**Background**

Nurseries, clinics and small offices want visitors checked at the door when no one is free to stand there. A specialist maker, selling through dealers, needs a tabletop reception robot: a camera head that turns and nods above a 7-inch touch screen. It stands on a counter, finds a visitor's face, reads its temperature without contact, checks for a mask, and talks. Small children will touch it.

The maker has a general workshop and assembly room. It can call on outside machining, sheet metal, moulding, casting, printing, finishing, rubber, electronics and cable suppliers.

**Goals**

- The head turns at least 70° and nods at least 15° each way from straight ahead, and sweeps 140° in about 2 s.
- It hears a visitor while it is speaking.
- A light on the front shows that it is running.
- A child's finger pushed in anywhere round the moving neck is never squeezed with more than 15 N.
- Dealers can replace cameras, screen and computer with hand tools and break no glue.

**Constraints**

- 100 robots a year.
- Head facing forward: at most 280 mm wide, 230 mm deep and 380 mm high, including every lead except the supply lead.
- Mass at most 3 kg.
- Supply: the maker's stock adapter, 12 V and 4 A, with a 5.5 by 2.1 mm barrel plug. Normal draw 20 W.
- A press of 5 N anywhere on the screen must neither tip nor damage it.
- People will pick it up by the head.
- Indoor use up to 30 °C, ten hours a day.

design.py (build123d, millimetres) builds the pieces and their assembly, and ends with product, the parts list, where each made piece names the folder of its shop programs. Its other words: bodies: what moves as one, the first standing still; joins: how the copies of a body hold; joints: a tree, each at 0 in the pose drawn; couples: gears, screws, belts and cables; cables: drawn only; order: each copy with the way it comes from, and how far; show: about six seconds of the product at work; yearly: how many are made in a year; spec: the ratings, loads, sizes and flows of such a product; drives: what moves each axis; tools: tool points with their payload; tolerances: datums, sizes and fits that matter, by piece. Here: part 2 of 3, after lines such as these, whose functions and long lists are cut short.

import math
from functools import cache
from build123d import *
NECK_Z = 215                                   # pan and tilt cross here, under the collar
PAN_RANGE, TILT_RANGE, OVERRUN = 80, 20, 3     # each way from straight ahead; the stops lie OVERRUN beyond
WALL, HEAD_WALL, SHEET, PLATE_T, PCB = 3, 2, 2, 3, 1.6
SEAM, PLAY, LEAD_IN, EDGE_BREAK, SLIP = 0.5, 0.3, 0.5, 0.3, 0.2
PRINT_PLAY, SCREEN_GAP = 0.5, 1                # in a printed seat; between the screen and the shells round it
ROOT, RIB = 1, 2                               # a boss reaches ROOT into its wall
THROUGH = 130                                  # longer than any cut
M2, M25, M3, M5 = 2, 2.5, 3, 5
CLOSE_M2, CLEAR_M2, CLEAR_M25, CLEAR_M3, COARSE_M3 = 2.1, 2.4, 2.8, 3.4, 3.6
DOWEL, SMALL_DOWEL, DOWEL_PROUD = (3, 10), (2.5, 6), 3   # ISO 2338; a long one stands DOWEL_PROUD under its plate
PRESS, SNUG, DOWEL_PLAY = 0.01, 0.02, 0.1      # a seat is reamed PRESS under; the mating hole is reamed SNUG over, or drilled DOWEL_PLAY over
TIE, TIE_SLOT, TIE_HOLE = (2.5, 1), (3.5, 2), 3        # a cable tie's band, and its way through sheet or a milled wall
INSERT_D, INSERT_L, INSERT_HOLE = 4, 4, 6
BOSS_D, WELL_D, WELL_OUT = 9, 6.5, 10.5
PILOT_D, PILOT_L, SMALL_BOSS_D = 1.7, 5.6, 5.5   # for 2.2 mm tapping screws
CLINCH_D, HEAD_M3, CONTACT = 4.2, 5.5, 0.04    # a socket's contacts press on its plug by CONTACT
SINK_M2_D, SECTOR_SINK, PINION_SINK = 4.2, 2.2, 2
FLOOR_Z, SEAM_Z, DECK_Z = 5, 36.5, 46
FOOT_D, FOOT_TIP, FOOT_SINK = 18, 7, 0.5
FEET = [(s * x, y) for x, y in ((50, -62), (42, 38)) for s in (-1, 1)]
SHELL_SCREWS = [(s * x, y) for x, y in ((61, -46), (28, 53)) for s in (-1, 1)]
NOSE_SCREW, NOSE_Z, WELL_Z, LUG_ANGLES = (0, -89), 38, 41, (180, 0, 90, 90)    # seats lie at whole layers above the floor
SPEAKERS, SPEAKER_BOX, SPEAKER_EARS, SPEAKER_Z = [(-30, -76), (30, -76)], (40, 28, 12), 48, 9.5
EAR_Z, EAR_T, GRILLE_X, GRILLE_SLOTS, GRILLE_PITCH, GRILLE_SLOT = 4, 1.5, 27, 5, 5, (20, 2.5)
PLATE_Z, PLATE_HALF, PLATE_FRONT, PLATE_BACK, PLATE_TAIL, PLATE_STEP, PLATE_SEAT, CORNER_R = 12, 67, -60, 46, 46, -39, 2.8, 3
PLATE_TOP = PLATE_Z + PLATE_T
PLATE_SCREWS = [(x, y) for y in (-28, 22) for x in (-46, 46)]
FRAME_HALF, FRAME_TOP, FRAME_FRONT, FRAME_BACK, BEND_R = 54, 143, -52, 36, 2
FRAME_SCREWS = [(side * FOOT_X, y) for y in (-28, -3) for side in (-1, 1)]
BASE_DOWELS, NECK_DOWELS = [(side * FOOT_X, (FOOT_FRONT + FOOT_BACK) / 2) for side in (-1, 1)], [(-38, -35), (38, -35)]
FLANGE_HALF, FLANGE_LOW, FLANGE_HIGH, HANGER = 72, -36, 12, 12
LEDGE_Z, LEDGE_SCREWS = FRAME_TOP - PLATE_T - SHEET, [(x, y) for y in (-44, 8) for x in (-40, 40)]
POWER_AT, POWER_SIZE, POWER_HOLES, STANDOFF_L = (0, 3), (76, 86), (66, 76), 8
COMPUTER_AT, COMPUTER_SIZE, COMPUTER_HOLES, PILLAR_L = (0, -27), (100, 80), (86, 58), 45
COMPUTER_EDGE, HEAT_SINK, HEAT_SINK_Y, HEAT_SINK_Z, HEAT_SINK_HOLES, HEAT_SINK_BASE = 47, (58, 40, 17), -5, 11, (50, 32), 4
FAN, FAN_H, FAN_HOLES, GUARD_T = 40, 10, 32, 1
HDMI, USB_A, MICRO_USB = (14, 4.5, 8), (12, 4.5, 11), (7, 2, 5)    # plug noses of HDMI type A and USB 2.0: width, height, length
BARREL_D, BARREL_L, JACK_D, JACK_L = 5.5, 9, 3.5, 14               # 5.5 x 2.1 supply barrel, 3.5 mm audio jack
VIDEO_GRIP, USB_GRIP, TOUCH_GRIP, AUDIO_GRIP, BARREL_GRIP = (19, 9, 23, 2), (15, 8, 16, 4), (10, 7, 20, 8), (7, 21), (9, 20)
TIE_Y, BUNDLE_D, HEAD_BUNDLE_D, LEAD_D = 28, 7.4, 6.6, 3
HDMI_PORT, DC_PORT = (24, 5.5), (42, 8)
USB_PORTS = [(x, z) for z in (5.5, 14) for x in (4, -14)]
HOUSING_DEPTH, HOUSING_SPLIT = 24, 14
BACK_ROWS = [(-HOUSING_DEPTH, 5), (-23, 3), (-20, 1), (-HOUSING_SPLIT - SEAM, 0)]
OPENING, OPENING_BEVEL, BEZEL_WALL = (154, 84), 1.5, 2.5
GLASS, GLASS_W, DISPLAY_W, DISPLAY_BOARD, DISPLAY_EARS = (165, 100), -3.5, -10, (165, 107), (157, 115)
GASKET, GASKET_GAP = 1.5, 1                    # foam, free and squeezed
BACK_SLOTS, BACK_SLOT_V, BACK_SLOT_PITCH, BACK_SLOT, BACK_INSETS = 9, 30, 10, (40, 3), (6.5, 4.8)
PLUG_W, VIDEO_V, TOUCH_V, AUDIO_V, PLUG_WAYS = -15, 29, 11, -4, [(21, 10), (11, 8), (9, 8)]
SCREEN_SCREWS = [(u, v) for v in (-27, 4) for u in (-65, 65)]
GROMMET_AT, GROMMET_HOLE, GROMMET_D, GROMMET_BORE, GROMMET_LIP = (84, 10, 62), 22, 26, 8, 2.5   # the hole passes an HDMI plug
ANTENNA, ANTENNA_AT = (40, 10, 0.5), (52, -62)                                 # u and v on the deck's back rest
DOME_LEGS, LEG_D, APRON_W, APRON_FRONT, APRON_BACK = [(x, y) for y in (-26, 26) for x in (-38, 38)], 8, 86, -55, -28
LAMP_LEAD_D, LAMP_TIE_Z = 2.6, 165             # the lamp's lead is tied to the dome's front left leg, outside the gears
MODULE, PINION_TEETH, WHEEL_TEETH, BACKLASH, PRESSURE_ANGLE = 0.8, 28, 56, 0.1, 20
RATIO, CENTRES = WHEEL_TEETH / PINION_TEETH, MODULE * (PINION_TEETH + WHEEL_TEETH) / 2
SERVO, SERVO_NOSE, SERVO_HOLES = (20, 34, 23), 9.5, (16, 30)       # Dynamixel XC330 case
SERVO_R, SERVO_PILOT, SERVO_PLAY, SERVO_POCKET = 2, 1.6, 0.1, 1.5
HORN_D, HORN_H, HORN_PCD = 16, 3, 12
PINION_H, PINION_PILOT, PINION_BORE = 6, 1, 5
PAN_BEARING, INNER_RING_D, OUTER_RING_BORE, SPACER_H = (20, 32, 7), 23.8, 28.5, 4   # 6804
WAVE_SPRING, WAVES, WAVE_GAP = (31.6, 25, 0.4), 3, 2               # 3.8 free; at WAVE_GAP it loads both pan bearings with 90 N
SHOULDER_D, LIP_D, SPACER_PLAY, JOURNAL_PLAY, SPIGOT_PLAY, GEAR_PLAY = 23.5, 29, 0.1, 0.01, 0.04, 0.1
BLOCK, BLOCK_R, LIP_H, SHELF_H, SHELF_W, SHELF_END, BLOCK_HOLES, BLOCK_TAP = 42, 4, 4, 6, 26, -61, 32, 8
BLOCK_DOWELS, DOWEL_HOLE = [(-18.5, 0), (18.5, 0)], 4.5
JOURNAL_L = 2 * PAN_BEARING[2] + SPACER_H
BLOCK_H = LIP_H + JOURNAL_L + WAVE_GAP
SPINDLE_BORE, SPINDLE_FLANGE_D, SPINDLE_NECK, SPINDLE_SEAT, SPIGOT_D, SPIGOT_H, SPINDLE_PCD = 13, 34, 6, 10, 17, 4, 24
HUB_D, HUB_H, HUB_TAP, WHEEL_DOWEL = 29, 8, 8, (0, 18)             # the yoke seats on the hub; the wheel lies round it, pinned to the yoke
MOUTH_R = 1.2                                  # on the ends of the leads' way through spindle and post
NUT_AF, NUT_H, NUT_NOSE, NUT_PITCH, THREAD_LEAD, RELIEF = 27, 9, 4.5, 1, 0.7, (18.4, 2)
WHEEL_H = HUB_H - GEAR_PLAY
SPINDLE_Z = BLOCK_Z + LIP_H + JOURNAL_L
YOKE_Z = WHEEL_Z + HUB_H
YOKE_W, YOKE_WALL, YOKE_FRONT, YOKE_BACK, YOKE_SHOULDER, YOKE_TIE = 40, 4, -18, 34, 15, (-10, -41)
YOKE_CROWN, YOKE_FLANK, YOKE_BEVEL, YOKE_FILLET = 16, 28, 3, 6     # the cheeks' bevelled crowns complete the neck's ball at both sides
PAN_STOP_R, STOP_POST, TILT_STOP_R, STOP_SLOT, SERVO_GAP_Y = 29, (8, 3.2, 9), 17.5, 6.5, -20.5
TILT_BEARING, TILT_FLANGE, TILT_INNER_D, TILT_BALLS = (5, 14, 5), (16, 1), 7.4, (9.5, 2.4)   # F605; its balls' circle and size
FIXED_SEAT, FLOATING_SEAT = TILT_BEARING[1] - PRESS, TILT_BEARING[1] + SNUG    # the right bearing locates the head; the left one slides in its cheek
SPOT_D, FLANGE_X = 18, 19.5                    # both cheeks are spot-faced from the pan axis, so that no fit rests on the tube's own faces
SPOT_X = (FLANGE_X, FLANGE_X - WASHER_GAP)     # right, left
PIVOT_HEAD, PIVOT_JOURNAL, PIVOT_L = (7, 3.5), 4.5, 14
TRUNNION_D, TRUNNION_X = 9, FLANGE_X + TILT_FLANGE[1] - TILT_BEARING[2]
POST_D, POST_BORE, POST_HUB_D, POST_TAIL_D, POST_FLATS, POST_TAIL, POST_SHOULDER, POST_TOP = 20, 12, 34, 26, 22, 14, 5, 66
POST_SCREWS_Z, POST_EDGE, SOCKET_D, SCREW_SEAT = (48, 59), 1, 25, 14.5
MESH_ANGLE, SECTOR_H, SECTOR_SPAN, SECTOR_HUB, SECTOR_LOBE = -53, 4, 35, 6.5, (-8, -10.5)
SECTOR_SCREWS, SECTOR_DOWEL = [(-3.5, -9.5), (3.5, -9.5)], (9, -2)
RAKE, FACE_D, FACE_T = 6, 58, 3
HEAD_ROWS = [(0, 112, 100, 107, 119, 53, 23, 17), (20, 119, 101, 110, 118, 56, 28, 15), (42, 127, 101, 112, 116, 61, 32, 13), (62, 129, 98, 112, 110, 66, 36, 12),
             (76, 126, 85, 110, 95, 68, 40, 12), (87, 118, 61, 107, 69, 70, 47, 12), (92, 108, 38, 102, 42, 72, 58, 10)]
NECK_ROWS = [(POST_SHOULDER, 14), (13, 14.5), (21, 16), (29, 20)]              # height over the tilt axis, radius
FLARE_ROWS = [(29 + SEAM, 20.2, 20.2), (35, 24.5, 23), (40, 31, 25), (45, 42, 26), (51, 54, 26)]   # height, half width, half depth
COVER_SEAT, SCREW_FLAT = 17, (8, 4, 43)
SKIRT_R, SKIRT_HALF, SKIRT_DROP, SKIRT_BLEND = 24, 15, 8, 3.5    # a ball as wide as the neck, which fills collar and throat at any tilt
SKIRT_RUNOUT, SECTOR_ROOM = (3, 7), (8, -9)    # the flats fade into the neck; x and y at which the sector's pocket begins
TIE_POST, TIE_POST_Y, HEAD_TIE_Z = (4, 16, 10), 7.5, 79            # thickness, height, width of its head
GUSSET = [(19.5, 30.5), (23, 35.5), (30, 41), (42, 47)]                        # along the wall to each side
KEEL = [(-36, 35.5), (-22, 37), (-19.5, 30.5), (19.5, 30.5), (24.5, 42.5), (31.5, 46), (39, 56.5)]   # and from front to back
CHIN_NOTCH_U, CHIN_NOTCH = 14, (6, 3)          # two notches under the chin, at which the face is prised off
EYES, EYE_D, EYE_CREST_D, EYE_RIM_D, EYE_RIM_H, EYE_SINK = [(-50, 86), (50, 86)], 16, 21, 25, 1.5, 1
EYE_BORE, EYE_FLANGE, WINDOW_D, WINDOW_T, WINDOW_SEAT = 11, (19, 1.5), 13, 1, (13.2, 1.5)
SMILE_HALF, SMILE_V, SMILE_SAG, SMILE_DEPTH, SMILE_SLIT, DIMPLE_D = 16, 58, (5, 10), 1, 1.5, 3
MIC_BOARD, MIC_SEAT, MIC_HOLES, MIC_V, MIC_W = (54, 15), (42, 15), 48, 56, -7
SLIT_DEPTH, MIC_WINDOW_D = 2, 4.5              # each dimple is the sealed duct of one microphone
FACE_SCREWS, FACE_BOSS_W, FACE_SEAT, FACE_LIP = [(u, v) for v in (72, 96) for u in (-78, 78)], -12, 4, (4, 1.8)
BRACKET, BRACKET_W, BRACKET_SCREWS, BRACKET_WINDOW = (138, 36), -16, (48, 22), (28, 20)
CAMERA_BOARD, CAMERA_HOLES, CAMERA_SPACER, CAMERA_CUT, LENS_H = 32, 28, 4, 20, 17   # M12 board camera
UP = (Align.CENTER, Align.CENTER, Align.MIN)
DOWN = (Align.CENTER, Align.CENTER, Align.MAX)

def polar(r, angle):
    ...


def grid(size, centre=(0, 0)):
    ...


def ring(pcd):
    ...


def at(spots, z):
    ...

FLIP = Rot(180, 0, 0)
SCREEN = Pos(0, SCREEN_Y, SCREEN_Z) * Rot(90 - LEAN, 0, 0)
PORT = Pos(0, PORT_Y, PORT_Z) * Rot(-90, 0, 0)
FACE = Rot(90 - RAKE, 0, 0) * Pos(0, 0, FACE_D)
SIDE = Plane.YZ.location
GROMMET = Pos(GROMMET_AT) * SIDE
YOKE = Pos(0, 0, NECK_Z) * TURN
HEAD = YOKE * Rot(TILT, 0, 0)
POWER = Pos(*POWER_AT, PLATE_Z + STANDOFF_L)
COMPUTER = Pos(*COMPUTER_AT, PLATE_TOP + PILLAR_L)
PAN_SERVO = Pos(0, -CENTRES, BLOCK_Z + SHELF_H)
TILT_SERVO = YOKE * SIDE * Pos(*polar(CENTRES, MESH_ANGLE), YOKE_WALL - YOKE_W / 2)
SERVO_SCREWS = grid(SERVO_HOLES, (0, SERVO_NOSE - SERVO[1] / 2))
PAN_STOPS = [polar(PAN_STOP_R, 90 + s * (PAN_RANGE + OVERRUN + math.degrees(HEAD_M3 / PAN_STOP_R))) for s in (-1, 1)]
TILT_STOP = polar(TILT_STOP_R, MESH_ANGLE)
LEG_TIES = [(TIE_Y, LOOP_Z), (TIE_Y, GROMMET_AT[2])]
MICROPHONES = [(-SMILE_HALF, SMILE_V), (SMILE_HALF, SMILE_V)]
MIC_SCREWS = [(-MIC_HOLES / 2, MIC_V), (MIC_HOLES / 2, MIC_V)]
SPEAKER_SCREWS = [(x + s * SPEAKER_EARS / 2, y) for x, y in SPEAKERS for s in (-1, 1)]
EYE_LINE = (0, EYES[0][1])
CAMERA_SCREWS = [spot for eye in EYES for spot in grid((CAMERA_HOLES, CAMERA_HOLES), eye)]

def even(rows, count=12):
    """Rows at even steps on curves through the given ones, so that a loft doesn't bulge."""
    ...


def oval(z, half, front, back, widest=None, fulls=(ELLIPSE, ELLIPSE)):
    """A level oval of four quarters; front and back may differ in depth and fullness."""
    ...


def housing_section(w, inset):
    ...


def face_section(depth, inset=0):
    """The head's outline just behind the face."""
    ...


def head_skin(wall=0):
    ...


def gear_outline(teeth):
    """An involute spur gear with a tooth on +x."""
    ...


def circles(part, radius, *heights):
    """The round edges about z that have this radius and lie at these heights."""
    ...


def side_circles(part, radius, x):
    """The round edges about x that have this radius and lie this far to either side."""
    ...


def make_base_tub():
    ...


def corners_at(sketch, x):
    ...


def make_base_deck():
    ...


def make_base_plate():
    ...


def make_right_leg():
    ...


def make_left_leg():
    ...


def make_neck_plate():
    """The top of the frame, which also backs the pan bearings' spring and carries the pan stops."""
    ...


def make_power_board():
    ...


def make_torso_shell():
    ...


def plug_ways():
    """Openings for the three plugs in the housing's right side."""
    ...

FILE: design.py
def make_screen_back():
    with BuildPart() as back:
        loft([housing_section(*row) for row in even(BACK_ROWS, 8)])
        floor = -HOUSING_DEPTH + BEZEL_WALL
        # tongue that centres it in the bezel
        extrude(housing_section(-HOUSING_SPLIT - ROOT, BEZEL_WALL + 2 * PLAY), amount=WALL, dir=(0, 0, 1))
        loft([housing_section(w, BACK_INSETS[w > floor]) for w in (floor, floor + RIB, WALL - HOUSING_SPLIT)], ruled=True, mode=Mode.SUBTRACT)
        with Locations(*at(grid(DISPLAY_EARS), DISPLAY_W - PCB)):
            Cylinder((WELL_D + WALL) / 2, DISPLAY_W - PCB - floor + ROOT, align=DOWN)
            Cylinder(COARSE_M3 / 2, HOUSING_DEPTH, align=DOWN, mode=Mode.SUBTRACT)
            with Locations((0, 0, -WALL)):
                Cylinder(WELL_D / 2, HOUSING_DEPTH, align=DOWN, mode=Mode.SUBTRACT)
        with Locations(*at(SCREEN_SCREWS, -HOUSING_DEPTH)):
            Cylinder(BOSS_D / 2, INSERT_HOLE + WALL / 2, align=UP)
            Cylinder(INSERT_D / 2, INSERT_HOLE, align=UP, mode=Mode.SUBTRACT)
        # hangers, which slide down over the top corners of the legs' flanges
        with BuildSketch(Plane.XY.offset(ROOT - HOUSING_DEPTH)):
            u, v = FLANGE_HALF + PLAY, FLANGE_HIGH + DOWEL_PLAY
            Polygon((u - HANGER, v), (u, v), (u, v - HANGER + WALL), (u + ROOT, v - HANGER), (u + RIB, v - HANGER), (u + RIB, v + RIB), (u - HANGER, v + RIB), align=None)
            mirror(about=Plane.YZ)
        extrude(amount=ROOT + SHEET, dir=(0, 0, -1))
        # the display's warmth goes into the torso
        with BuildSketch(Plane.XY.offset(floor)), Locations((0, BACK_SLOT_V)), GridLocations(BACK_SLOT_PITCH, 0, BACK_SLOTS, 1):
            SlotOverall(*BACK_SLOT, rotation=90)
        extrude(amount=-BEZEL_WALL, mode=Mode.SUBTRACT)
        extrude(plug_ways(), amount=THROUGH, mode=Mode.SUBTRACT)
    return back.part


def make_screen_gasket():
    with BuildPart() as gasket:
        with BuildSketch():
            RectangleRounded(*GLASS, 2)
            RectangleRounded(OPENING[0] + 2, OPENING[1] + 2, 1, mode=Mode.SUBTRACT)
        extrude(amount=GASKET)
    return gasket.part


# ================================================================ pan joint
def housing_plan():
    with BuildSketch() as plan:
        right = [(SHELF_W / 2, SHELF_END), (BLOCK / 2, -BLOCK / 2 - 2), (BLOCK / 2, BLOCK / 2)]
        Polygon(*right, *[(-x, y) for x, y in right[::-1]], align=None)
        fillet(plan.vertices(), BLOCK_R)
    return plan.sketch


def servo_pocket():
    with BuildSketch() as pocket, Locations((0, SERVO_NOSE - SERVO[1] / 2 - CENTRES)):
        RectangleRounded(SERVO[0] + SERVO_PLAY, SERVO[1] + SERVO_PLAY, SERVO_R)
    return pocket.sketch


def make_pan_housing():
    with BuildPart() as housing:
        extrude(housing_plan(), amount=SHELF_H + SERVO_POCKET)
        extrude(Pos(0, 0, SHELF_H) * servo_pocket(), amount=SERVO_POCKET, mode=Mode.SUBTRACT)
        chamfer(housing.faces().sort_by(Axis.Z)[-1].inner_wires()[0].edges(), EDGE_BREAK)
        with BuildSketch():
            RectangleRounded(BLOCK, BLOCK, BLOCK_R)
        extrude(amount=BLOCK_H)
        with Locations((0, 0, BLOCK_H)):
            CounterBoreHole(LIP_D / 2, PAN_BEARING[1] / 2, BLOCK_H - LIP_H)
        chamfer(circles(housing, PAN_BEARING[1] / 2, BLOCK_H), LEAD_IN)
        for spots, d, depth in ((grid((BLOCK_HOLES, BLOCK_HOLES)), M3, BLOCK_TAP), (BLOCK_DOWELS, SMALL_DOWEL[0] - PRESS, DOWEL_HOLE)):
            with Locations(*at(spots, BLOCK_H)):
                Hole(d / 2, depth)
        with Locations(*[Pos(x, y - CENTRES) * FLIP for x, y in SERVO_SCREWS]):
            CounterBoreHole(CLEAR_M2 / 2, SINK_M2_D / 2, SHELF_H - YOKE_WALL, SHELF_H)
    return housing.part


def make_pan_spindle():
    """z = 0 is the shoulder on the upper bearing."""
    r, hub_r, spigot_r = (PAN_BEARING[0] - JOURNAL_PLAY) / 2, (HUB_D - SPIGOT_PLAY) / 2, (SPIGOT_D - SPIGOT_PLAY) / 2
    seat = SPINDLE_SEAT + HUB_H
    ends = (-JOURNAL_L - NUT_H, seat + SPIGOT_H)
    with BuildPart() as spindle:
        with BuildSketch(Plane.XZ):
            Polygon((SPINDLE_BORE / 2, ends[0]), (r, ends[0]), (r, 0), (SHOULDER_D / 2, 0), (SHOULDER_D / 2, SPINDLE_NECK), (SPINDLE_FLANGE_D / 2, SPINDLE_NECK),
                    (SPINDLE_FLANGE_D / 2, SPINDLE_SEAT), (hub_r, SPINDLE_SEAT), (hub_r, seat), (spigot_r, seat), (spigot_r, ends[1]), (SPINDLE_BORE / 2, ends[1]), align=None)
        revolve()
        with Locations((0, 0, -JOURNAL_L)):
            add(sleeve(PAN_BEARING[1], *RELIEF, Align.CENTER), mode=Mode.SUBTRACT)
        chamfer(circles(spindle, r, ends[0]), THREAD_LEAD)
        chamfer(circles(spindle, spigot_r, ends[1]) + circles(spindle, hub_r, seat), EDGE_BREAK)
        fillet(circles(spindle, SPINDLE_BORE / 2, *ends), MOUTH_R)
        with Locations(*at(ring(SPINDLE_PCD), seat)):
            Cylinder(M3 / 2, HUB_TAP, align=DOWN, mode=Mode.SUBTRACT)
    return spindle.part


def make_inner_spacer():
    bore = PAN_BEARING[0] + SPACER_PLAY
    with BuildPart() as spacer:
        Cylinder(SHOULDER_D / 2, SPACER_H, align=UP)
        Hole(bore / 2)
        chamfer(circles(spacer, SHOULDER_D / 2, SPACER_H) + circles(spacer, bore / 2, SPACER_H), EDGE_BREAK)
    return spacer.part


def make_spindle_nut():
    """z = 0 is the nose that bears on the inner ring."""
    with BuildPart() as nut:
        Cylinder(SHOULDER_D / 2, NUT_NOSE, align=DOWN)
        with BuildSketch(Plane.XY.offset(-NUT_H)):
            RegularPolygon(NUT_AF / 2, 6, major_radius=False)
        extrude(amount=NUT_H - NUT_NOSE)
        Hole(PAN_BEARING[0] / 2)
    return nut.part


def make_pan_wheel():
    with BuildPart() as wheel:
        extrude(gear_outline(WHEEL_TEETH), amount=WHEEL_H, dir=(0, 0, 1))
        Hole(HUB_D / 2)
        chamfer(circles(wheel, HUB_D / 2, 0), LEAD_IN)
        with Locations(WHEEL_DOWEL):
            Hole((DOWEL[0] + SNUG) / 2)
    return wheel.part


def make_pinion():
    """z = 0 is the face on the servo's horn, which centres it; the screws stand in close holes and drive it in shear."""
    with BuildPart() as pinion:
        extrude(Pos(0, 0, -PINION_PILOT) * gear_outline(PINION_TEETH), amount=PINION_H, dir=(0, 0, 1))
        Cylinder((HORN_D + GEAR_PLAY) / 2, PINION_PILOT, align=DOWN, mode=Mode.SUBTRACT)
        Hole(PINION_BORE / 2)
        with Locations(*at(ring(HORN_PCD), PINION_H - PINION_PILOT)):
            CounterBoreHole(CLOSE_M2 / 2, SINK_M2_D / 2, PINION_SINK)
    return pinion.part


# ================================================================ tilt joint
YOKE_DROP = NECK_Z - YOKE_Z
NEST = (SMALL_DOWEL[0] + SERVO_PLAY) / 2       # three dowels nest the tilt servo: one at each side of its shaft, one under its tail
SERVO_NEST = [(-SERVO[0] / 2 - NEST, 0), (SERVO[0] / 2 + NEST, 0), (0, SERVO_NOSE - SERVO[1] - NEST)]
TILT_SERVO_SCREWS, TILT_SERVO_DOWELS = ([(polar(CENTRES, MESH_ANGLE)[0] + a, polar(CENTRES, MESH_ANGLE)[1] + b) for a, b in spots] for spots in (SERVO_SCREWS, SERVO_NEST))
YOKE_TIE_HOLES = [(YOKE_TIE[0], YOKE_TIE[1] + side * (LEAD_D / 2 + TIE[1] - SLIP)) for side in (-1, 1)]
STOP_SWING = TILT_RANGE + OVERRUN - math.degrees((STOP_SLOT - HEAD_M3) / 2 / TILT_STOP_R)


def cheek_face():
    """A round crown on two flanks and shoulders, which run on past both ends of the tube."""
    touch, far = polar(YOKE_CROWN, YOKE_FLANK), YOKE_BACK + 2 * YOKE_FILLET
    foot = touch[0] + (touch[1] + YOKE_SHOULDER) * math.tan(math.radians(YOKE_FLANK))
    with BuildSketch() as cheek:
        with BuildLine():
            right = [touch, (foot, -YOKE_SHOULDER), (far, -YOKE_SHOULDER), (far, -2 * YOKE_DROP)]
            Polyline(*right, *[(-y, z) for y, z in right[::-1]])
            ThreePointArc((-touch[0], touch[1]), (0, YOKE_CROWN), touch)
        make_face()
        fillet(corners_at(cheek, foot), YOKE_FILLET)
    return cheek.sketch


def stop_slot():
    """The arc in which the head of the sector's stop screw swings."""
    with BuildSketch() as slot:
        SlotArc(Edge.make_circle(TILT_STOP_R, start_angle=MESH_ANGLE - STOP_SWING, end_angle=MESH_ANGLE + STOP_SWING), STOP_SLOT)
    return slot.sketch


def make_tilt_yoke():
    """The origin is where the pan and tilt axes cross."""
    with BuildPart() as yoke:
        extrude(SIDE * cheek_face(), amount=YOKE_W / 2, both=True)
        chamfer([edge for face in yoke.faces().filter_by(Axis.X) for edge in face.edges()], YOKE_BEVEL)
        with Locations((0, YOKE_FRONT, -YOKE_DROP)):
            Box(YOKE_W, YOKE_BACK - YOKE_FRONT, 2 * YOKE_DROP, align=(Align.CENTER, Align.MIN, Align.MIN), mode=Mode.INTERSECT)
        with Locations((0, 0, YOKE_WALL - YOKE_DROP)):
            Box(YOKE_W - 2 * YOKE_WALL, 4 * YOKE_BACK, 2 * YOKE_DROP, align=UP, mode=Mode.SUBTRACT)
        for side, seat, spot_x in zip((1, -1), (FIXED_SEAT, FLOATING_SEAT), SPOT_X):
            with Locations(Rot(0, side * 90, 0) * Pos(0, 0, YOKE_W / 2)):
                CounterBoreHole(seat / 2, SPOT_D / 2, YOKE_W / 2 - spot_x, YOKE_WALL)
            chamfer(side_circles(yoke, seat / 2, spot_x), EDGE_BREAK)
        extrude(SIDE * stop_slot(), amount=YOKE_W, dir=(1, 0, 0), mode=Mode.SUBTRACT)
        for spots, d in ((TILT_SERVO_SCREWS, CLEAR_M2), (TILT_SERVO_DOWELS, SMALL_DOWEL[0] - PRESS), (YOKE_TIE_HOLES, TIE_HOLE)):
            with BuildSketch(Plane.YZ), Locations(*spots):
                Circle(d / 2)
            extrude(amount=-YOKE_W, mode=Mode.SUBTRACT)
        for spots, d in (([(0, 0)], SPIGOT_D), (ring(SPINDLE_PCD), CLEAR_M3), ([(0, PAN_STOP_R)], M3), ([WHEEL_DOWEL], DOWEL[0] - PRESS)):
            with Locations(*at(spots, YOKE_WALL - YOKE_DROP)):
                Cylinder(d / 2, YOKE_WALL, align=DOWN, mode=Mode.SUBTRACT)
        chamfer(circles(yoke, SPIGOT_D / 2, -YOKE_DROP), LEAD_IN)
    return yoke.part


def make_neck_post():
    """The origin lies on the tilt axis. Its two trunnions bear on the bearings' inner rings, and the right one centres the sector."""
    trunnion_r = (TRUNNION_D - SPIGOT_PLAY) / 2
    with BuildPart() as post:
        with BuildSketch(Plane.XZ):
            Polygon((0, -POST_TAIL), (POST_TAIL_D / 2, -POST_TAIL), (POST_TAIL_D / 2, -POST_SHOULDER), (POST_HUB_D / 2, -POST_SHOULDER), (POST_HUB_D / 2, POST_SHOULDER),
                    (POST_D / 2, POST_SHOULDER), (POST_D / 2, POST_TOP), (0, POST_TOP), align=None)
        revolve()
        chamfer(circles(post, POST_D / 2, POST_TOP), POST_EDGE)
        Box(POST_FLATS, 2 * POST_HUB_D, 4 * POST_TOP, mode=Mode.INTERSECT)
        with Locations(SIDE):
            Cylinder(trunnion_r, 2 * TRUNNION_X)
        chamfer(side_circles(post, trunnion_r, TRUNNION_X), POST_EDGE)
        Hole(POST_BORE / 2)
        fillet(circles(post, POST_BORE / 2, POST_TOP, -POST_TAIL), MOUTH_R)
        with Locations(SIDE):
            Hole(M5 / 2)
        with Locations(SIDE * Pos(*SECTOR_DOWEL, POST_FLATS / 2)):
            Hole((SMALL_DOWEL[0] - PRESS) / 2, DOWEL_HOLE)
        with BuildSketch(Plane.YZ), Locations(*SECTOR_SCREWS):
            Circle(M2 / 2)
        extrude(amount=POST_FLATS, mode=Mode.SUBTRACT)
        with BuildSketch(Plane.XZ), Locations(*[(0, z) for z in POST_SCREWS_Z]):
            Circle(M3 / 2)
        extrude(amount=POST_D, mode=Mode.SUBTRACT)
    return post.part


def sector_face(radius):
    """The sector's blank: a fan out to this radius, with a hub and a lobe for its screws."""
    low, high = MESH_ANGLE - SECTOR_SPAN, MESH_ANGLE + SECTOR_SPAN
    with BuildSketch() as sector:
        with BuildLine():
            ThreePointArc(polar(radius, low), polar(radius, MESH_ANGLE), polar(radius, high))
            Line(polar(radius, high), polar(SECTOR_HUB, high + 80))
            ThreePointArc(polar(SECTOR_HUB, high + 80), polar(SECTOR_HUB, 110), polar(SECTOR_HUB, 160))
            Polyline(polar(SECTOR_HUB, 160), SECTOR_LOBE, polar(radius, low))
        make_face()
        fillet(sector.vertices().sort_by(Axis.X)[0], 4)
    return sector.sketch


def make_tilt_sector():
    with BuildPart() as sector:
        extrude(sector_face(MODULE * (WHEEL_TEETH / 2 + 1) + 0.05), amount=SECTOR_H, dir=(0, 0, 1))
        extrude(Rot(0, 0, MESH_ANGLE) * gear_outline(WHEEL_TEETH), amount=SECTOR_H, dir=(0, 0, 1), mode=Mode.INTERSECT)
        Hole(TRUNNION_D / 2)
        with Locations(SECTOR_DOWEL):
            Hole((SMALL_DOWEL[0] + SNUG) / 2)
        with Locations(*at(SECTOR_SCREWS, SECTOR_H)):
            CounterBoreHole(CLEAR_M2 / 2, SINK_M2_D / 2, SECTOR_SINK)
        with Locations(TILT_STOP):
            Hole(M3 / 2)
    return sector.part


# ================================================================ head
def make_neck_cover():
    """The neck, and under it the ball, which keeps 4.5 mm to the dome's throat at any tilt."""
    (low, foot_r), (high, top_r), bore = NECK_ROWS[0], NECK_ROWS[-1], (POST_D + PRINT_PLAY) / 2
    with BuildPart() as cover:
        with BuildSketch(Plane.XZ) as profile:
            with BuildLine():
                Spline(*[(r, z) for z, r in NECK_ROWS])
                Polyline((top_r, high), (0, high), (0, low), (foot_r, low))
            make_face()
            Circle(SKIRT_R)
            with Locations((0, -SKIRT_DROP)):
                Rectangle(THROUGH, THROUGH, align=Align.MIN, mode=Mode.INTERSECT)
            fillet([v for v in profile.vertices() if v.X > bore and low < v.Y < SKIRT_R], SKIRT_BLEND)
            Polygon((0, -SKIRT_R), (bore + LEAD_IN, -SKIRT_R), (bore + LEAD_IN, low), (bore, low + LEAD_IN), (bore, COVER_SEAT), (bore + RIB, COVER_SEAT + RIB),
                    (top_r - WALL, high), (0, high), align=None, mode=Mode.SUBTRACT)
        add(revolve(mode=Mode.PRIVATE).rotate(Axis.Z, 90))
        # flat sides between the yoke's cheeks
        with BuildSketch(Plane.XZ):
            top = COVER_SEAT + SKIRT_RUNOUT[1]
            Polygon((SKIRT_HALF, -SKIRT_R), (THROUGH, -SKIRT_R), (THROUGH, top), (SKIRT_HALF + SKIRT_RUNOUT[0], top), (SKIRT_HALF, COVER_SEAT), align=None)
            mirror(about=Plane.YZ)
        extrude(amount=THROUGH, both=True, mode=Mode.SUBTRACT)
        # room for the post's hub, on whose flats it is keyed
        with BuildSketch(Plane.XY.offset(low)):
            Circle(POST_HUB_D / 2 + PRINT_PLAY)
            Rectangle(POST_FLATS + 2 * PLAY, THROUGH, mode=Mode.INTERSECT)
        extrude(amount=-SKIRT_R, mode=Mode.SUBTRACT)
        # a slot that clears the left bearing, and a pocket that the sector fills
        clear, edge, (x, y) = TILT_BEARING[1] / 2 + PRINT_PLAY, MESH_ANGLE + SECTOR_SPAN, SECTOR_ROOM
        with BuildSketch(Plane.YZ):
            Circle(clear)
            Rectangle(2 * clear, SKIRT_R, align=(Align.CENTER, Align.MAX))
        extrude(amount=-SKIRT_R, mode=Mode.SUBTRACT)
        with BuildSketch(Plane.YZ.offset(x)):
            Polygon((y, -SKIRT_R), (SKIRT_R, -SKIRT_R), polar(SKIRT_R + ROOT, edge + 1), polar(clear, edge + 80), (0, clear), (y, clear), align=None)
        extrude(amount=SKIRT_R, mode=Mode.SUBTRACT)
    return cover.part


def make_head_shell():
    low, top = FLARE_ROWS[0][0], POST_TOP + WALL
    with BuildPart() as shell:
        add(head_skin())
        loft([oval(z, half, -deep, deep) for z, half, deep in even(FLARE_ROWS, 10)])
        add(head_skin(HEAD_WALL), mode=Mode.SUBTRACT)
        loft([oval(z + HEAD_WALL, half - HEAD_WALL, HEAD_WALL - deep, deep - HEAD_WALL) for z, half, deep in even(FLARE_ROWS, 10)], mode=Mode.SUBTRACT)
        # tubes for the face's screws
        with BuildPart(mode=Mode.PRIVATE) as tubes:
            with Locations(*[FACE * Pos(u, v, FACE_BOSS_W) for u, v in FACE_SCREWS]):
                Cylinder(BOSS_D / 2, HEAD_ROWS[-1][0], align=DOWN)
            add(head_skin(HEAD_WALL / 2), mode=Mode.INTERSECT)
        add(tubes.part)
        with Locations(*[FACE * Pos(u, v, FACE_BOSS_W) for u, v in FACE_SCREWS]):
            Cylinder(CLEAR_M3 / 2, FACE_SEAT, align=DOWN, mode=Mode.SUBTRACT)
            with Locations((0, 0, -FACE_SEAT)):
                Cylinder(WELL_D / 2, HEAD_ROWS[-1][0], align=DOWN, mode=Mode.SUBTRACT)
        split(bisect_by=Plane(FACE).offset(-FACE_T - SEAM), keep=Keep.BOTTOM)
        with BuildSketch(Plane(FACE * Pos(0, 0, -FACE_T - SEAM) * Rot(-90, 0, 0))), GridLocations(2 * CHIN_NOTCH_U, 0, 2, 1):
            RectangleRounded(CHIN_NOTCH[0], 2 * CHIN_NOTCH[1], ROOT)
        extrude(amount=SMILE_V, mode=Mode.SUBTRACT)
        # socket for the neck post, with a gusset each way and a flat for its screws
        with Locations((0, 0, low + ROOT)):
            Cylinder(SOCKET_D / 2, top - low - ROOT, align=UP)
        with BuildSketch(Plane.XZ):
            right = [*GUSSET, (SOCKET_D / 2 - ROOT, POST_TOP)]
            Polygon(*right, *[(-x, z) for x, z in right[::-1]], align=None)
        extrude(amount=RIB / 2, both=True)
        with BuildSketch(Plane.YZ):
            Polygon(*KEEL, right[-1], (0, POST_TOP), (-SCREW_SEAT + ROOT, SCREW_FLAT[2] + ROOT), align=None)
        extrude(amount=WALL / 2, both=True)
        with Locations((0, -SCREW_SEAT, SCREW_FLAT[2])):
            Box(*SCREW_FLAT[:2], top - SCREW_FLAT[2], align=(Align.CENTER, Align.MIN, Align.MIN))
        # post to which the leads are tied
        with BuildSketch(Plane.XZ.offset(-TIE_POST_Y)), Locations((0, top - ROOT)):
            Rectangle(HEAD_BUNDLE_D, TIE_POST[1], align=(Align.CENTER, Align.MIN))
            with Locations((0, TIE_POST[1])):
                Rectangle(TIE_POST[2], RIB, align=(Align.CENTER, Align.MAX))
        extrude(amount=-TIE_POST[0])
        # the screws draw the post against the socket's front, so all its play lies behind
        with Locations((0, PRINT_PLAY / 2)):
            Cylinder((POST_D + PRINT_PLAY) / 2, POST_TOP, align=UP, mode=Mode.SUBTRACT)
        Cylinder(POST_BORE / 2 + POST_EDGE, top, align=UP, mode=Mode.SUBTRACT)
        chamfer(circles(shell, (POST_D + PRINT_PLAY) / 2, low), LEAD_IN)
        with BuildSketch(Plane.XZ), Locations(*[(0, z) for z in POST_SCREWS_Z]):
            Circle(CLEAR_M3 / 2)
        extrude(amount=SCREW_SEAT, mode=Mode.SUBTRACT)
    return shell.part

def make_face_plate():
    (lip_h, lip_t), eye_r = FACE_LIP, (EYE_D + PRINT_PLAY) / 2
    with BuildPart() as face:
        loft([face_section(FACE_T), face_section(1), face_section(0, 1)], ruled=True)
        # straight lip inside the head shell, clear of its wall at root and tip
        with BuildSketch(Plane.XY.offset(ROOT - FACE_T)):
            for inset, mode in ((HEAD_WALL + 2 * PLAY, Mode.ADD), (HEAD_WALL + 2 * PLAY + lip_t, Mode.SUBTRACT)):
                root, tip = (Pos(0, 0, depth) * face_section(depth, inset) for depth in (FACE_T, FACE_T + lip_h))
                add(root & tip, mode=mode)
        extrude(amount=lip_h + ROOT, dir=(0, 0, -1))
        # raised rims round the eyes
        with BuildPart(mode=Mode.PRIVATE) as rim:
            with BuildSketch(Plane.XZ):
                with BuildLine():
                    Spline((EYE_RIM_D / 2, 0), (EYE_CREST_D / 2, EYE_RIM_H), (eye_r, -EYE_SINK))
                    Polyline((eye_r, -EYE_SINK), (eye_r, -FACE_T), (EYE_RIM_D / 2, -FACE_T), (EYE_RIM_D / 2, 0))
                make_face()
            revolve()
        with Locations(*EYES):
            Hole(EYE_RIM_D / 2)
            add(rim.part)
        with BuildSketch(Plane.XY.offset(MIC_W + GASKET_GAP)), Locations((0, MIC_V)):
            RectangleRounded(*MIC_SEAT, 2)
        extrude(amount=ROOT - FACE_T - MIC_W - GASKET_GAP)
        with Locations(*at(MIC_SCREWS, MIC_W)):
            Cylinder(SMALL_BOSS_D / 2, -MIC_W - ROOT, align=UP)
            Cylinder(PILOT_D / 2, PILOT_L, align=UP, mode=Mode.SUBTRACT)
        # the smile: a sunk lower lip under a blind slit; the microphones listen at its corners
        arcs = [Edge.make_three_point_arc(MICROPHONES[0], (0, SMILE_V - sag), MICROPHONES[1]) for sag in SMILE_SAG]
        extrude(Face(Wire(arcs)), amount=SMILE_DEPTH, dir=(0, 0, -1), mode=Mode.SUBTRACT)
        with BuildSketch():
            SlotArc(arcs[0], SMILE_SLIT)
        extrude(amount=SLIT_DEPTH, dir=(0, 0, -1), mode=Mode.SUBTRACT)
        with Locations(*MICROPHONES):
            Hole(DIMPLE_D / 2)
        for spots, w in ((FACE_SCREWS, FACE_BOSS_W), (grid(BRACKET_SCREWS, EYE_LINE), BRACKET_W)):
            with Locations(*at(spots, w)):
                Cylinder(BOSS_D / 2, -w - ROOT, align=UP)
                Cylinder(INSERT_D / 2, INSERT_HOLE, align=UP, mode=Mode.SUBTRACT)
    return face.part


def make_eye_ring():
    """z = 0 is the flange's face behind the face plate."""
    height = FACE_T - EYE_SINK
    with BuildPart() as eye:
        Cylinder(EYE_D / 2, height, align=UP)
        Cylinder(EYE_FLANGE[0] / 2, EYE_FLANGE[1], align=DOWN)
        with Locations((0, 0, height)):
            CounterBoreHole(EYE_BORE / 2, WINDOW_SEAT[0] / 2, WINDOW_SEAT[1])
        chamfer(circles(eye, EYE_D / 2, height), EDGE_BREAK)
    return eye.part


def make_camera_window():
    """Clear acrylic; the eye looks dark by the black ring and lens behind it."""
    with BuildPart() as window:
        Cylinder(WINDOW_D / 2, WINDOW_T, align=UP)
    return window.part


def make_microphone_gasket():
    with BuildPart() as gasket:
        with BuildSketch():
            RectangleRounded(*MIC_SEAT, 2)
            with Locations(*[(u, v - MIC_V) for u, v in MICROPHONES]):
                Circle(MIC_WINDOW_D / 2, mode=Mode.SUBTRACT)
        extrude(amount=GASKET)
    return gasket.part


def make_camera_bracket():
    with BuildPart() as bracket:
        with BuildSketch(), Locations(EYE_LINE):
            RectangleRounded(*BRACKET, CORNER_R)
            RectangleRounded(*BRACKET_WINDOW, CORNER_R, mode=Mode.SUBTRACT)
            with GridLocations(2 * EYES[1][0], 0, 2, 1):
                RectangleRounded(CAMERA_CUT, CAMERA_CUT, 2, mode=Mode.SUBTRACT)
        extrude(amount=SHEET)
        for spots, d in ((grid(BRACKET_SCREWS, EYE_LINE), CLEAR_M3), (CAMERA_SCREWS, M2)):
            with Locations(*spots):
                Hole(d / 2)
    return bracket.part


# ================================================================ bought parts
def cap_screw(d, length):
    head, key = {2: (3.8, 1.5), 2.5: (4.5, 2), 3: (HEAD_M3, 2.5)}[d]
    with BuildPart() as screw:
        Cylinder(head / 2, d, align=UP)
        Cylinder(d / 2, length, align=DOWN)
        with BuildSketch(Plane.XY.offset(d)):
            RegularPolygon(key / 2, 6, major_radius=False)
        extrude(amount=-0.55 * d, mode=Mode.SUBTRACT)
    return screw.part


def tapping_screw(d, length):
    r, head_r, head_h = d / 2, 0.95 * d, 0.83 * d
    with BuildPart() as screw:
        with BuildSketch(Plane.XZ):
            Polygon((0, -length), (0.2, -length), (r, 0.8 * d - length), (r, 0), (head_r, 0), (head_r, r), (0.65 * d, head_h), (0, head_h), align=None)
        revolve()
        with Locations((0, 0, head_h)), PolarLocations(0, 2, angular_range=180):
            Box(d, 0.5, 1, align=DOWN, mode=Mode.SUBTRACT)
    return screw.part


def dowel_pin(d, length):
    with BuildPart() as pin:
        Cylinder(d / 2, length, align=UP)
        chamfer(pin.edges().filter_by(GeomType.CIRCLE), d / 10)
    return pin.part


def clinch_nut():
    with BuildPart() as nut:
        Cylinder(6.3 / 2, 1.5, align=UP)
        Cylinder(CLINCH_D / 2, 0.9, align=DOWN)
        Hole(M3 / 2)
    return nut.part


def wave_spring(size, gap):
    (outside, bore, thick), steps = size, 8 * WAVES
    swing = (gap - thick) / 2 + SLIP
    height = lambda k: (gap - thick) / 2 + swing * math.cos(2 * math.pi * WAVES * k / steps)
    rims = [Edge.make_spline([(*polar(d / 2, 360 * k / steps), height(k)) for k in range(steps)], periodic=True) for d in (bore, outside)]
    with BuildPart() as spring:
        add(Solid.extrude(Face.make_surface_from_curves(*rims), (0, 0, thick)))
    return spring.part


def pivot_screw():
    with BuildPart() as screw:
        Cylinder(PIVOT_HEAD[0] / 2, PIVOT_HEAD[1], align=UP)
        Cylinder(TILT_BEARING[0] / 2 - 0.005, PIVOT_L, align=DOWN)
        with BuildSketch(Plane.XY.offset(PIVOT_HEAD[1])):
            RegularPolygon(1.5, 6, major_radius=False)
        extrude(amount=-2.5, mode=Mode.SUBTRACT)
    return screw.part


def sleeve(outside, bore, height, align=UP):
    with BuildPart() as part:
        Cylinder(outside / 2, height, align=align)
        Hole(bore / 2)
    return part.part


def inner_ring(outside, bore, height, align=UP):
    with BuildPart() as part:
        add(sleeve(outside, bore, height, align))
        chamfer(circles(part, bore / 2, -height, 0, height), 0.3)
    return part.part


def servo_plug():
    with BuildPart() as plug:
        Box(10, 4, 5)
    return plug.part


def tilt_outer_ring():
    with BuildPart() as outer:
        Cylinder(TILT_BEARING[1] / 2, TILT_BEARING[2] - TILT_FLANGE[1], align=DOWN)
        Cylinder(TILT_FLANGE[0] / 2, TILT_FLANGE[1], align=UP)
        Hole(TILT_INNER_D / 2 + 0.1)
        with Locations((0, 0, TILT_FLANGE[1])):
            Cylinder(6.1, 0.3, align=DOWN, mode=Mode.SUBTRACT)
        with Locations((0, 0, TILT_FLANGE[1] - TILT_BEARING[2] / 2)):
            Torus(TILT_BALLS[0] / 2, TILT_BALLS[1] / 2 + SNUG, mode=Mode.SUBTRACT)
    return outer.part


def tilt_inner_ring():
    with BuildPart() as inner:
        add(inner_ring(TILT_INNER_D, TILT_BEARING[0], TILT_BEARING[2], DOWN))
        with Locations((0, 0, -TILT_BEARING[2] / 2)):
            Torus(TILT_BALLS[0] / 2, TILT_BALLS[1] / 2)
    return inner.part


def pan_outer_ring():
    with BuildPart() as outer:
        Cylinder(PAN_BEARING[1] / 2, PAN_BEARING[2], align=UP)
        chamfer(outer.edges().filter_by(GeomType.CIRCLE), 0.3)
        Hole(INNER_RING_D / 2 + 0.05)
        with Locations((0, 0, 0), (0, 0, PAN_BEARING[2])):
            Cylinder(OUTER_RING_BORE / 2, 0.6, mode=Mode.SUBTRACT)
    return outer.part


def servo_case():
    with BuildPart() as case:
        with BuildSketch(), Locations((0, SERVO_NOSE - SERVO[1] / 2)):
            RectangleRounded(*SERVO[:2], SERVO_R)
        extrude(amount=SERVO[2])
        with Locations(*SERVO_SCREWS):
            Cylinder(SERVO_PILOT / 2, 6, align=UP, mode=Mode.SUBTRACT)
        with Locations((0, -12, 8)), GridLocations(SERVO[0], 0, 2, 1):
            Box(5, 10, 4 - CONTACT, mode=Mode.SUBTRACT)
        with Locations((0, 0, SERVO[2])):
            Cylinder(HORN_D / 2 + 0.2, 1.1, align=DOWN, mode=Mode.SUBTRACT)
            Cylinder(3.03, 5, align=DOWN, mode=Mode.SUBTRACT)
    return case.part


def servo_horn():
    with BuildPart() as horn:
        with Locations((0, 0, -1)):
            Cylinder(HORN_D / 2, HORN_H + 1, align=UP)
            Cylinder(3, 3.9, align=DOWN)
        with Locations(*at(ring(HORN_PCD), HORN_H)):
            Hole(SERVO_PILOT / 2, 3.6)
    return horn.part


def gripping(nose):
    """The socket for a plug's nose."""
    return nose[0], nose[1] - CONTACT, nose[2]


def display_panel():
    with BuildPart() as panel:
        with Locations((0, 0, GLASS_W)):
            Box(*GLASS, GLASS_W - DISPLAY_W, align=DOWN)
    return panel.part


def display_board():
    with BuildPart() as board:
        with BuildSketch(Plane.XY.offset(DISPLAY_W)):
            Rectangle(*DISPLAY_BOARD)
            with GridLocations(DISPLAY_EARS[0], 0, 2, 1):
                SlotCenterToCenter(DISPLAY_EARS[1], DISPLAY_BOARD[0] - DISPLAY_EARS[0], rotation=90)
            with Locations(*grid(DISPLAY_EARS)):
                Circle(COARSE_M3 / 2, mode=Mode.SUBTRACT)
        extrude(amount=-PCB)
        # scaler, flat cables' sockets, and the three sockets on the edge
        for u, v, size in ((30, 10, (14, 14, 1.5)), (-10, -28, (32, 6, 2)), (-48, -20, (8, 6, 2)), (45, -20, (8, 8, 4))):
            with Locations((u, v, DISPLAY_W - PCB)):
                Box(*size, align=DOWN)
        for v, width, length in ((VIDEO_V, 15.5, 11), (TOUCH_V, 8.5, 7), (AUDIO_V, 6, 16)):
            with Locations((DISPLAY_BOARD[0] / 2 - length / 2, v, DISPLAY_W - PCB)):
                Box(length, width, 6.5, align=DOWN)
        for v, nose in ((VIDEO_V, HDMI), (TOUCH_V, MICRO_USB)):
            with Locations(Pos(DISPLAY_BOARD[0] / 2, v, PLUG_W) * SIDE):
                Box(*gripping(nose), align=DOWN, mode=Mode.SUBTRACT)
        with Locations(Pos(DISPLAY_BOARD[0] / 2, AUDIO_V, PLUG_W) * SIDE):
            Cylinder((JACK_D - CONTACT) / 2, JACK_L, align=DOWN, mode=Mode.SUBTRACT)
    return board.part


def port(x, z):
    """A socket's mouth on the computer's rear edge, with z pointing out."""
    return Pos(x, COMPUTER_EDGE + 1, z) * Rot(-90, 0, 0)


def computer_board():
    with BuildPart() as board:
        with BuildSketch():
            with Locations((0, COMPUTER_EDGE - COMPUTER_SIZE[1] / 2)):
                RectangleRounded(*COMPUTER_SIZE, 3)
            with Locations(*grid(COMPUTER_HOLES)):
                Circle(CLEAR_M25 / 2, mode=Mode.SUBTRACT)
        extrude(amount=PCB)
        # module on its socket, pin header, and the row of ports
        with Locations((0, HEAT_SINK_Y, HEAT_SINK_Z)):
            Box(70, 45, 3, align=DOWN)
        for x, y, size in ((0, HEAT_SINK_Y + 21, (72, 6, 8)), (-43, 0, (5, 48, 8)), (HDMI_PORT[0], 39, (18, 18, 17)), (DC_PORT[0], 41, (9, 14, 11)),
                           (USB_PORTS[0][0], 39, (14, 18, 16)), (USB_PORTS[1][0], 39, (14, 18, 16)), (-31, 38, (16, 20, 14))):
            with Locations((x, y, PCB)):
                Box(*size, align=UP)
        with Locations(*[port(*spot) for spot in USB_PORTS]):
            Box(*gripping(USB_A), align=DOWN, mode=Mode.SUBTRACT)
        with Locations(port(*HDMI_PORT)):
            Box(*gripping(HDMI), align=DOWN, mode=Mode.SUBTRACT)
        with Locations(port(*DC_PORT)):
            Cylinder((BARREL_D - CONTACT) / 2, BARREL_L, align=DOWN, mode=Mode.SUBTRACT)
        with Locations(*at(grid(HEAT_SINK_HOLES, (0, HEAT_SINK_Y)), HEAT_SINK_Z)):
            Cylinder(1, 3, align=DOWN, mode=Mode.SUBTRACT)
        with Locations(port(-31, 8)):
            Box(12, 8, 14, align=DOWN, mode=Mode.SUBTRACT)
    return board.part


def heat_sink():
    with BuildPart() as sink:
        Box(*HEAT_SINK, align=UP)
        with Locations((0, 0, HEAT_SINK_BASE)), GridLocations(3.5, 0, 8, 1):
            Box(2.2, HEAT_SINK[1], HEAT_SINK[2], align=UP, mode=Mode.SUBTRACT)
        with Locations((-23.5, 0, HEAT_SINK_BASE), (23.5, 0, HEAT_SINK_BASE)), GridLocations(3.5, 0, 3, 1):
            Box(2.2, HEAT_SINK[1], HEAT_SINK[2], align=UP, mode=Mode.SUBTRACT)
        with Locations(*at(grid((FAN_HOLES, FAN_HOLES)), HEAT_SINK[2])):
            Cylinder(1.5, 8, align=DOWN, mode=Mode.SUBTRACT)
        with Locations(*at(grid(HEAT_SINK_HOLES), HEAT_SINK[2])):
            CounterBoreHole(CLEAR_M2 / 2, 2.7, HEAT_SINK[2] - HEAT_SINK_BASE)
    return sink.part


def fan():
    with BuildPart() as part:
        with BuildSketch():
            RectangleRounded(FAN, FAN, 4)
            Circle(FAN / 2 - 1.2, mode=Mode.SUBTRACT)
            Circle(10)
            with Locations(*grid((FAN_HOLES, FAN_HOLES))):
                Circle(CLEAR_M3 / 2, mode=Mode.SUBTRACT)
        extrude(amount=FAN_H)
        with PolarLocations(14.2, 7), Locations(Pos(0, 0, FAN_H / 2) * Rot(40, 0, 0)):
            Box(10, 8, 0.8)
    return part.part


def fan_guard():
    with BuildPart() as guard:
        with BuildSketch():
            for r in (19, 13, 7):
                Circle(r)
                Circle(r - 1.5, mode=Mode.SUBTRACT)
            with PolarLocations(0, 2, 45, 180):
                Rectangle(FAN_HOLES * math.sqrt(2), 1.5)
            with Locations(*grid((FAN_HOLES, FAN_HOLES))):
                Circle(3.5)
                Circle(CLEAR_M3 / 2, mode=Mode.SUBTRACT)
        extrude(amount=GUARD_T)
    return guard.part


def pillar():
    with BuildPart() as part:
        with BuildSketch():
            RegularPolygon(2.5, 6, major_radius=False)
        extrude(amount=PILLAR_L)
        Cylinder(1.25, 4, align=DOWN)
        with Locations((0, 0, PILLAR_L)):
            Cylinder(1.25, 7, align=DOWN, mode=Mode.SUBTRACT)
    return part.part


def speaker():
    with BuildPart() as box:
        with BuildSketch():
            RectangleRounded(*SPEAKER_BOX[:2], 3)
        extrude(amount=SPEAKER_BOX[2])
        with BuildSketch(Plane.XY.offset(EAR_Z)):
            SlotCenterToCenter(SPEAKER_EARS, 7)
            with GridLocations(SPEAKER_EARS, 0, 2, 1):
                Circle(1.25, mode=Mode.SUBTRACT)
        extrude(amount=EAR_T)
        with BuildSketch():
            SlotOverall(34, 22)
        extrude(amount=1.5, mode=Mode.SUBTRACT)
    return box.part


def camera(barrel, body_h):
    """z = 0 is the board's front."""
    with BuildPart() as module:
        Box(CAMERA_BOARD, CAMERA_BOARD, PCB, align=DOWN)
        Box(17, 17, body_h, align=UP)
        Cylinder(barrel / 2, LENS_H, align=UP)
        with Locations((0, 0, LENS_H)):
            Cylinder(barrel / 2 - 3, 0.6, align=DOWN, mode=Mode.SUBTRACT)
        with Locations((0, -8, -PCB)):
            Box(10, 5, 4, align=DOWN)
        with Locations(*grid((CAMERA_HOLES, CAMERA_HOLES))):
            Cylinder(1.9, CAMERA_SPACER, align=UP)
            Hole(1.1)
    return module.part


def microphone_array():
    with BuildPart() as board:
        Box(*MIC_BOARD, PCB, align=DOWN)
        with Locations((0, 0, -PCB)):
            Box(8, 5, 4, align=DOWN)
        with Locations(*[(u, v - MIC_V, -PCB) for u, v in MICROPHONES]):
            Box(4, 3, 1, align=DOWN)
            Cylinder(0.5, PCB, align=UP, mode=Mode.SUBTRACT)
        with GridLocations(MIC_HOLES, 0, 2, 1):
            Hole(1.25)
    return board.part


def flat_plug(nose, grip):
    """z = 0 is the socket's mouth; grip is width, height, length and the strain relief's length."""
    with BuildPart() as plug:
        Box(*nose, align=DOWN)
        with BuildSketch():
            RectangleRounded(*grip[:2], 2)
        extrude(amount=grip[2])
        Cylinder(2.8, grip[2] + grip[3], align=UP)
    return plug.part


def round_plug(nose_d, nose_l, grip_d, grip_l):
    with BuildPart() as plug:
        Cylinder(nose_d / 2, nose_l, align=DOWN)
        Cylinder(grip_d / 2, grip_l, align=UP)
        chamfer(circles(plug, grip_d / 2, grip_l), 1.5)
    return plug.part


def dc_socket():
    with BuildPart() as socket:
        Cylinder(5, 2, align=UP)
        Cylinder(4, 8, align=DOWN)
        Cylinder(3.25, 13, align=DOWN)
        with Locations((0, 0, 2)):
            Cylinder((BARREL_D - CONTACT) / 2, BARREL_L, align=DOWN, mode=Mode.SUBTRACT)
    return socket.part


def socket_nut():
    with BuildPart() as nut:
        with BuildSketch():
            RegularPolygon(6.5, 6, major_radius=False)
            Circle(4, mode=Mode.SUBTRACT)
        extrude(amount=4)
    return nut.part


def rocker_switch():
    with BuildPart() as switch:
        Box(21, 15, 2, align=UP)
        Box(19, 12.7, 11, align=DOWN)
        with GridLocations(7, 0, 2, 1):
            Box(0.8, 4.8, 17, align=DOWN)
        with BuildSketch(Plane.XZ):
            Polygon((-8, 2), (8, 2), (8, 5), (0, 3), (-8, 3), align=None)
        extrude(amount=5, both=True)
    return switch.part


def grommet():
    with BuildPart() as part:
        Cylinder(GROMMET_HOLE / 2, WALL, align=DOWN)
        Cylinder(GROMMET_D / 2, GROMMET_LIP, align=UP)
        with Locations((0, 0, -WALL)):
            Cone(GROMMET_HOLE / 2 - 1, GROMMET_HOLE / 2 + 1, GROMMET_LIP, align=DOWN)
        fillet(circles(part, GROMMET_D / 2, GROMMET_LIP), 2)
        Hole(GROMMET_BORE / 2)
    return part.part


def cable_tie(bundle_d, bar):
    """The leads run along z; the tie holds them to a bar of that thickness on their +x side."""
    (width, band), back = TIE, bundle_d / 2 + bar
    with BuildPart() as tie:
        with BuildSketch():
            for grow, mode in ((band, Mode.ADD), (0, Mode.SUBTRACT)):
                Circle(bundle_d / 2 + grow, mode=mode)
                Rectangle(back + grow, bundle_d + 2 * grow, align=(Align.MIN, Align.CENTER), mode=mode)
        extrude(amount=width / 2, both=True)
        with Locations((back + band / 2, 0)):
            Box(3.5, 4.5, 4.5, align=(Align.MIN, Align.CENTER, Align.CENTER))
    return tie.part


def post_tie(lead_d, post_d):
    """The lead runs along z; the tie holds it to a round post on its +x side."""
    (width, band), apart = TIE, (lead_d + post_d) / 2
    wrap = math.degrees(math.acos((lead_d - post_d) / 2 / apart))
    with BuildPart() as tie:
        with BuildSketch():
            for grow, mode in ((band, Mode.ADD), (0, Mode.SUBTRACT)):
                Circle(lead_d / 2 + grow, mode=mode)
                with Locations((apart, 0)):
                    Circle(post_d / 2 + grow, mode=mode)
                (a, b), (c, d) = polar(lead_d / 2 + grow, wrap), polar(post_d / 2 + grow, wrap)
                Polygon((a, b), (a, -b), (apart + c, -d), (apart + c, d), align=None, mode=mode)
        extrude(amount=width / 2, both=True)
        with Locations((apart, (post_d + band) / 2)):
            Box(4.5, 3.5, 4.5, align=(Align.CENTER, Align.MIN, Align.CENTER))
    return tie.part


def rubber_foot():
    with BuildPart() as foot:
        Cone(FOOT_TIP / 2, FOOT_D / 2, FLOOR_Z + FOOT_SINK, align=UP)
    return foot.part


def antenna():
    with BuildPart() as film:
        Box(*ANTENNA, align=UP)
    return film.part


# ================================================================ assembly
def seats(frame, spots, z, flip=False):
    """Places at height z in this frame, upside down if flip."""
    return [frame * Pos(x, y, z) * (FLIP if flip else Location()) for x, y in spots]


WORLD = Location()
CHEEKS = [YOKE * Rot(0, side * 90, 0) * Pos(0, 0, FLANGE_X) for side in (1, -1)]
PAN_BEARINGS = [SPINDLE_Z - JOURNAL_L, SPINDLE_Z - PAN_BEARING[2]]
SECTOR = HEAD * SIDE * Pos(0, 0, POST_FLATS / 2)
PIVOTS = [HEAD * Rot(0, side * 90, 0) * Pos(0, 0, FLANGE_X + TILT_FLANGE[1]) for side in (1, -1)]
LOOK = HEAD * FACE
FAN_SEAT = COMPUTER * Pos(0, HEAT_SINK_Y, HEAT_SINK_Z + HEAT_SINK[2])
VIDEO_IN, TOUCH_IN, AUDIO_IN = [SCREEN * Pos(DISPLAY_BOARD[0] / 2, v, PLUG_W) * SIDE for v in (VIDEO_V, TOUCH_V, AUDIO_V)]
ANTENNAS = [SCREEN * Pos(side * ANTENNA_AT[0], ANTENNA_AT[1], -HOUSING_DEPTH - SCREEN_GAP - WALL) * FLIP for side in (-1, 1)]
NECK_TIE = Pos(FRAME_HALF - SHEET - BUNDLE_D / 2, *LEG_TIES[0]) * Rot(90, 0, 0)
SCREEN_TIE = Pos(FRAME_HALF + BUNDLE_D / 2, *LEG_TIES[1]) * Rot(-90, 0, 0) * Rot(0, 0, 180)
SERVO_TIE = YOKE * Pos(YOKE_WALL + (LEAD_D - YOKE_W) / 2, *YOKE_TIE) * Rot(-90, 0, 0) * Rot(0, 0, 180)
HEAD_TIE = HEAD * Pos(0, TIE_POST_Y - HEAD_BUNDLE_D / 2, HEAD_TIE_Z) * Rot(0, 0, 90)
LAMP_TIE = Pos(*DOME_LEGS[0], LAMP_TIE_Z) * Pos(0, -(LEG_D + LAMP_LEAD_D) / 2) * Rot(0, 0, 90)
BUS_PORTS = [frame * Pos(-SERVO[0] / 2, -12, 8) * Rot(0, -90, 0) * Rot(0, 0, 90) for frame in (PAN_SERVO, TILT_SERVO)]
FERRITE, FERRITE_SIZE = Plane((118, -22, 90), z_dir=(-12, 13, -17)).location, (12, 4.2, 24)

if __name__ == "__main__":
    m2x6, m2x8, m25x6 = cap_screw(2, 6), cap_screw(2, 8), cap_screw(2.5, 6)
    m3x4, m3x5, m3x6, m3x8, m3x10, m3x12, m3x16 = (cap_screw(3, length) for length in (4, 5, 6, 8, 10, 12, 16))
    insert, standoff, foot_nut = sleeve(INSERT_D, 3, INSERT_L, DOWN), sleeve(CLINCH_D, 3, STANDOFF_L), clinch_nut()
    tapper, horn_tapper, case_tapper = tapping_screw(2.2, 6.5), tapping_screw(2, 6), tapping_screw(2, 8)
    dowel, small_dowel, leg_tie = dowel_pin(*DOWEL), dowel_pin(*SMALL_DOWEL), cable_tie(BUNDLE_D, SHEET)
    case, horn, pinion, eye_ring, window = servo_case(), servo_horn(), make_pinion(), make_eye_ring(), make_camera_window()
    pan_outer, pan_inner = pan_outer_ring(), inner_ring(INNER_RING_D, PAN_BEARING[0], PAN_BEARING[2])
    tilt_outer, tilt_inner = tilt_outer_ring(), tilt_inner_ring()
    pivot, foot, loudspeaker, spacer, film, bus_plug, stop_post = pivot_screw(), rubber_foot(), speaker(), pillar(), antenna(), servo_plug(), sleeve(*STOP_POST)
    video_plug, usb_plug, barrel_plug = flat_plug(HDMI, VIDEO_GRIP), flat_plug(USB_A, USB_GRIP), round_plug(BARREL_D, BARREL_L, *BARREL_GRIP)
    assembly = Compound(children=[
        WORLD * make_base_tub(),  # Base tub-1
        *[place * foot for place in seats(WORLD, FEET, 0)],  # Foot
        *[place * loudspeaker for place in seats(WORLD, SPEAKERS, SPEAKER_Z)],  # Speaker
        *[place * tapper for place in seats(WORLD, SPEAKER_SCREWS, SPEAKER_Z + EAR_Z + EAR_T)],  # Speaker screw
        PORT * rocker_switch(),  # Power switch-1
        Pos(0, 0, PLATE_Z) * make_base_plate(),  # Base plate-1
        *[place * dowel for place in seats(WORLD, BASE_DOWELS, PLATE_Z - DOWEL_PROUD)],  # Base dowel
        *[place * m3x6 for place in seats(WORLD, PLATE_SCREWS, PLATE_Z - PLATE_SEAT, True)],  # Plate screw
        *[place * standoff for place in seats(WORLD, grid(POWER_HOLES, POWER_AT), PLATE_Z)],  # Board standoff
        POWER * make_power_board(),  # Power board-1
        *[place * m3x6 for place in seats(POWER, grid(POWER_HOLES), PCB)],  # Board screw
        *[place * spacer for place in seats(WORLD, grid(COMPUTER_HOLES, COMPUTER_AT), PLATE_TOP)],  # Computer pillar
        COMPUTER * computer_board(),  # Computer-1
        COMPUTER * Pos(0, HEAT_SINK_Y, HEAT_SINK_Z) * heat_sink(),  # Heat sink-1
        *[place * m2x6 for place in seats(COMPUTER, grid(HEAT_SINK_HOLES, (0, HEAT_SINK_Y)), HEAT_SINK_Z + HEAT_SINK_BASE)],  # Heat sink screw
        *[place * m25x6 for place in seats(COMPUTER, grid(COMPUTER_HOLES), PCB)],  # Computer screw
        FAN_SEAT * fan(),  # Fan-1
        FAN_SEAT * Pos(0, 0, FAN_H) * fan_guard(),  # Fan guard-1
        *[place * m3x16 for place in seats(FAN_SEAT, grid((FAN_HOLES, FAN_HOLES)), FAN_H + GUARD_T)],  # Fan screw
        WORLD * make_base_deck(),  # Base deck-1
        Pos(*NOSE_SCREW, NOSE_Z) * FLIP * insert,  # Deck insert-1
        Pos(*NOSE_SCREW, NOSE_Z - WALL) * FLIP * m3x8,  # Deck screw-1
        WORLD * make_left_leg(),  # Left leg-1
        WORLD * make_right_leg(),  # Right leg-1
        Pos(0, 0, FRAME_TOP - PLATE_T) * make_neck_plate(),  # Neck plate-1
        *[place * m3x5 for place in seats(WORLD, LEDGE_SCREWS, LEDGE_Z, True)],  # Ledge screw
        *[place * dowel for place in seats(WORLD, NECK_DOWELS, FRAME_TOP - PLATE_T - DOWEL_PROUD)],  # Neck dowel
        *[place * foot_nut for place in seats(WORLD, FRAME_SCREWS, PLATE_TOP + SHEET)],  # Frame nut
        *[place * m3x8 for place in seats(WORLD, FRAME_SCREWS, PLATE_Z, True)],  # Frame screw
        *[place * stop_post for place in seats(WORLD, PAN_STOPS, FRAME_TOP)],  # Stop post
        *[place * m3x12 for place in seats(WORLD, PAN_STOPS, FRAME_TOP + STOP_POST[2])],  # Stop post screw
        WORLD * make_torso_shell(),  # Torso shell-1
        *[place * insert for place in seats(WORLD, SHELL_SCREWS, DECK_Z, True)],  # Torso insert
        *[place * m3x12 for place in seats(WORLD, SHELL_SCREWS, WELL_Z - WALL, True)],  # Torso screw
        GROMMET * grommet(),  # Grommet-1
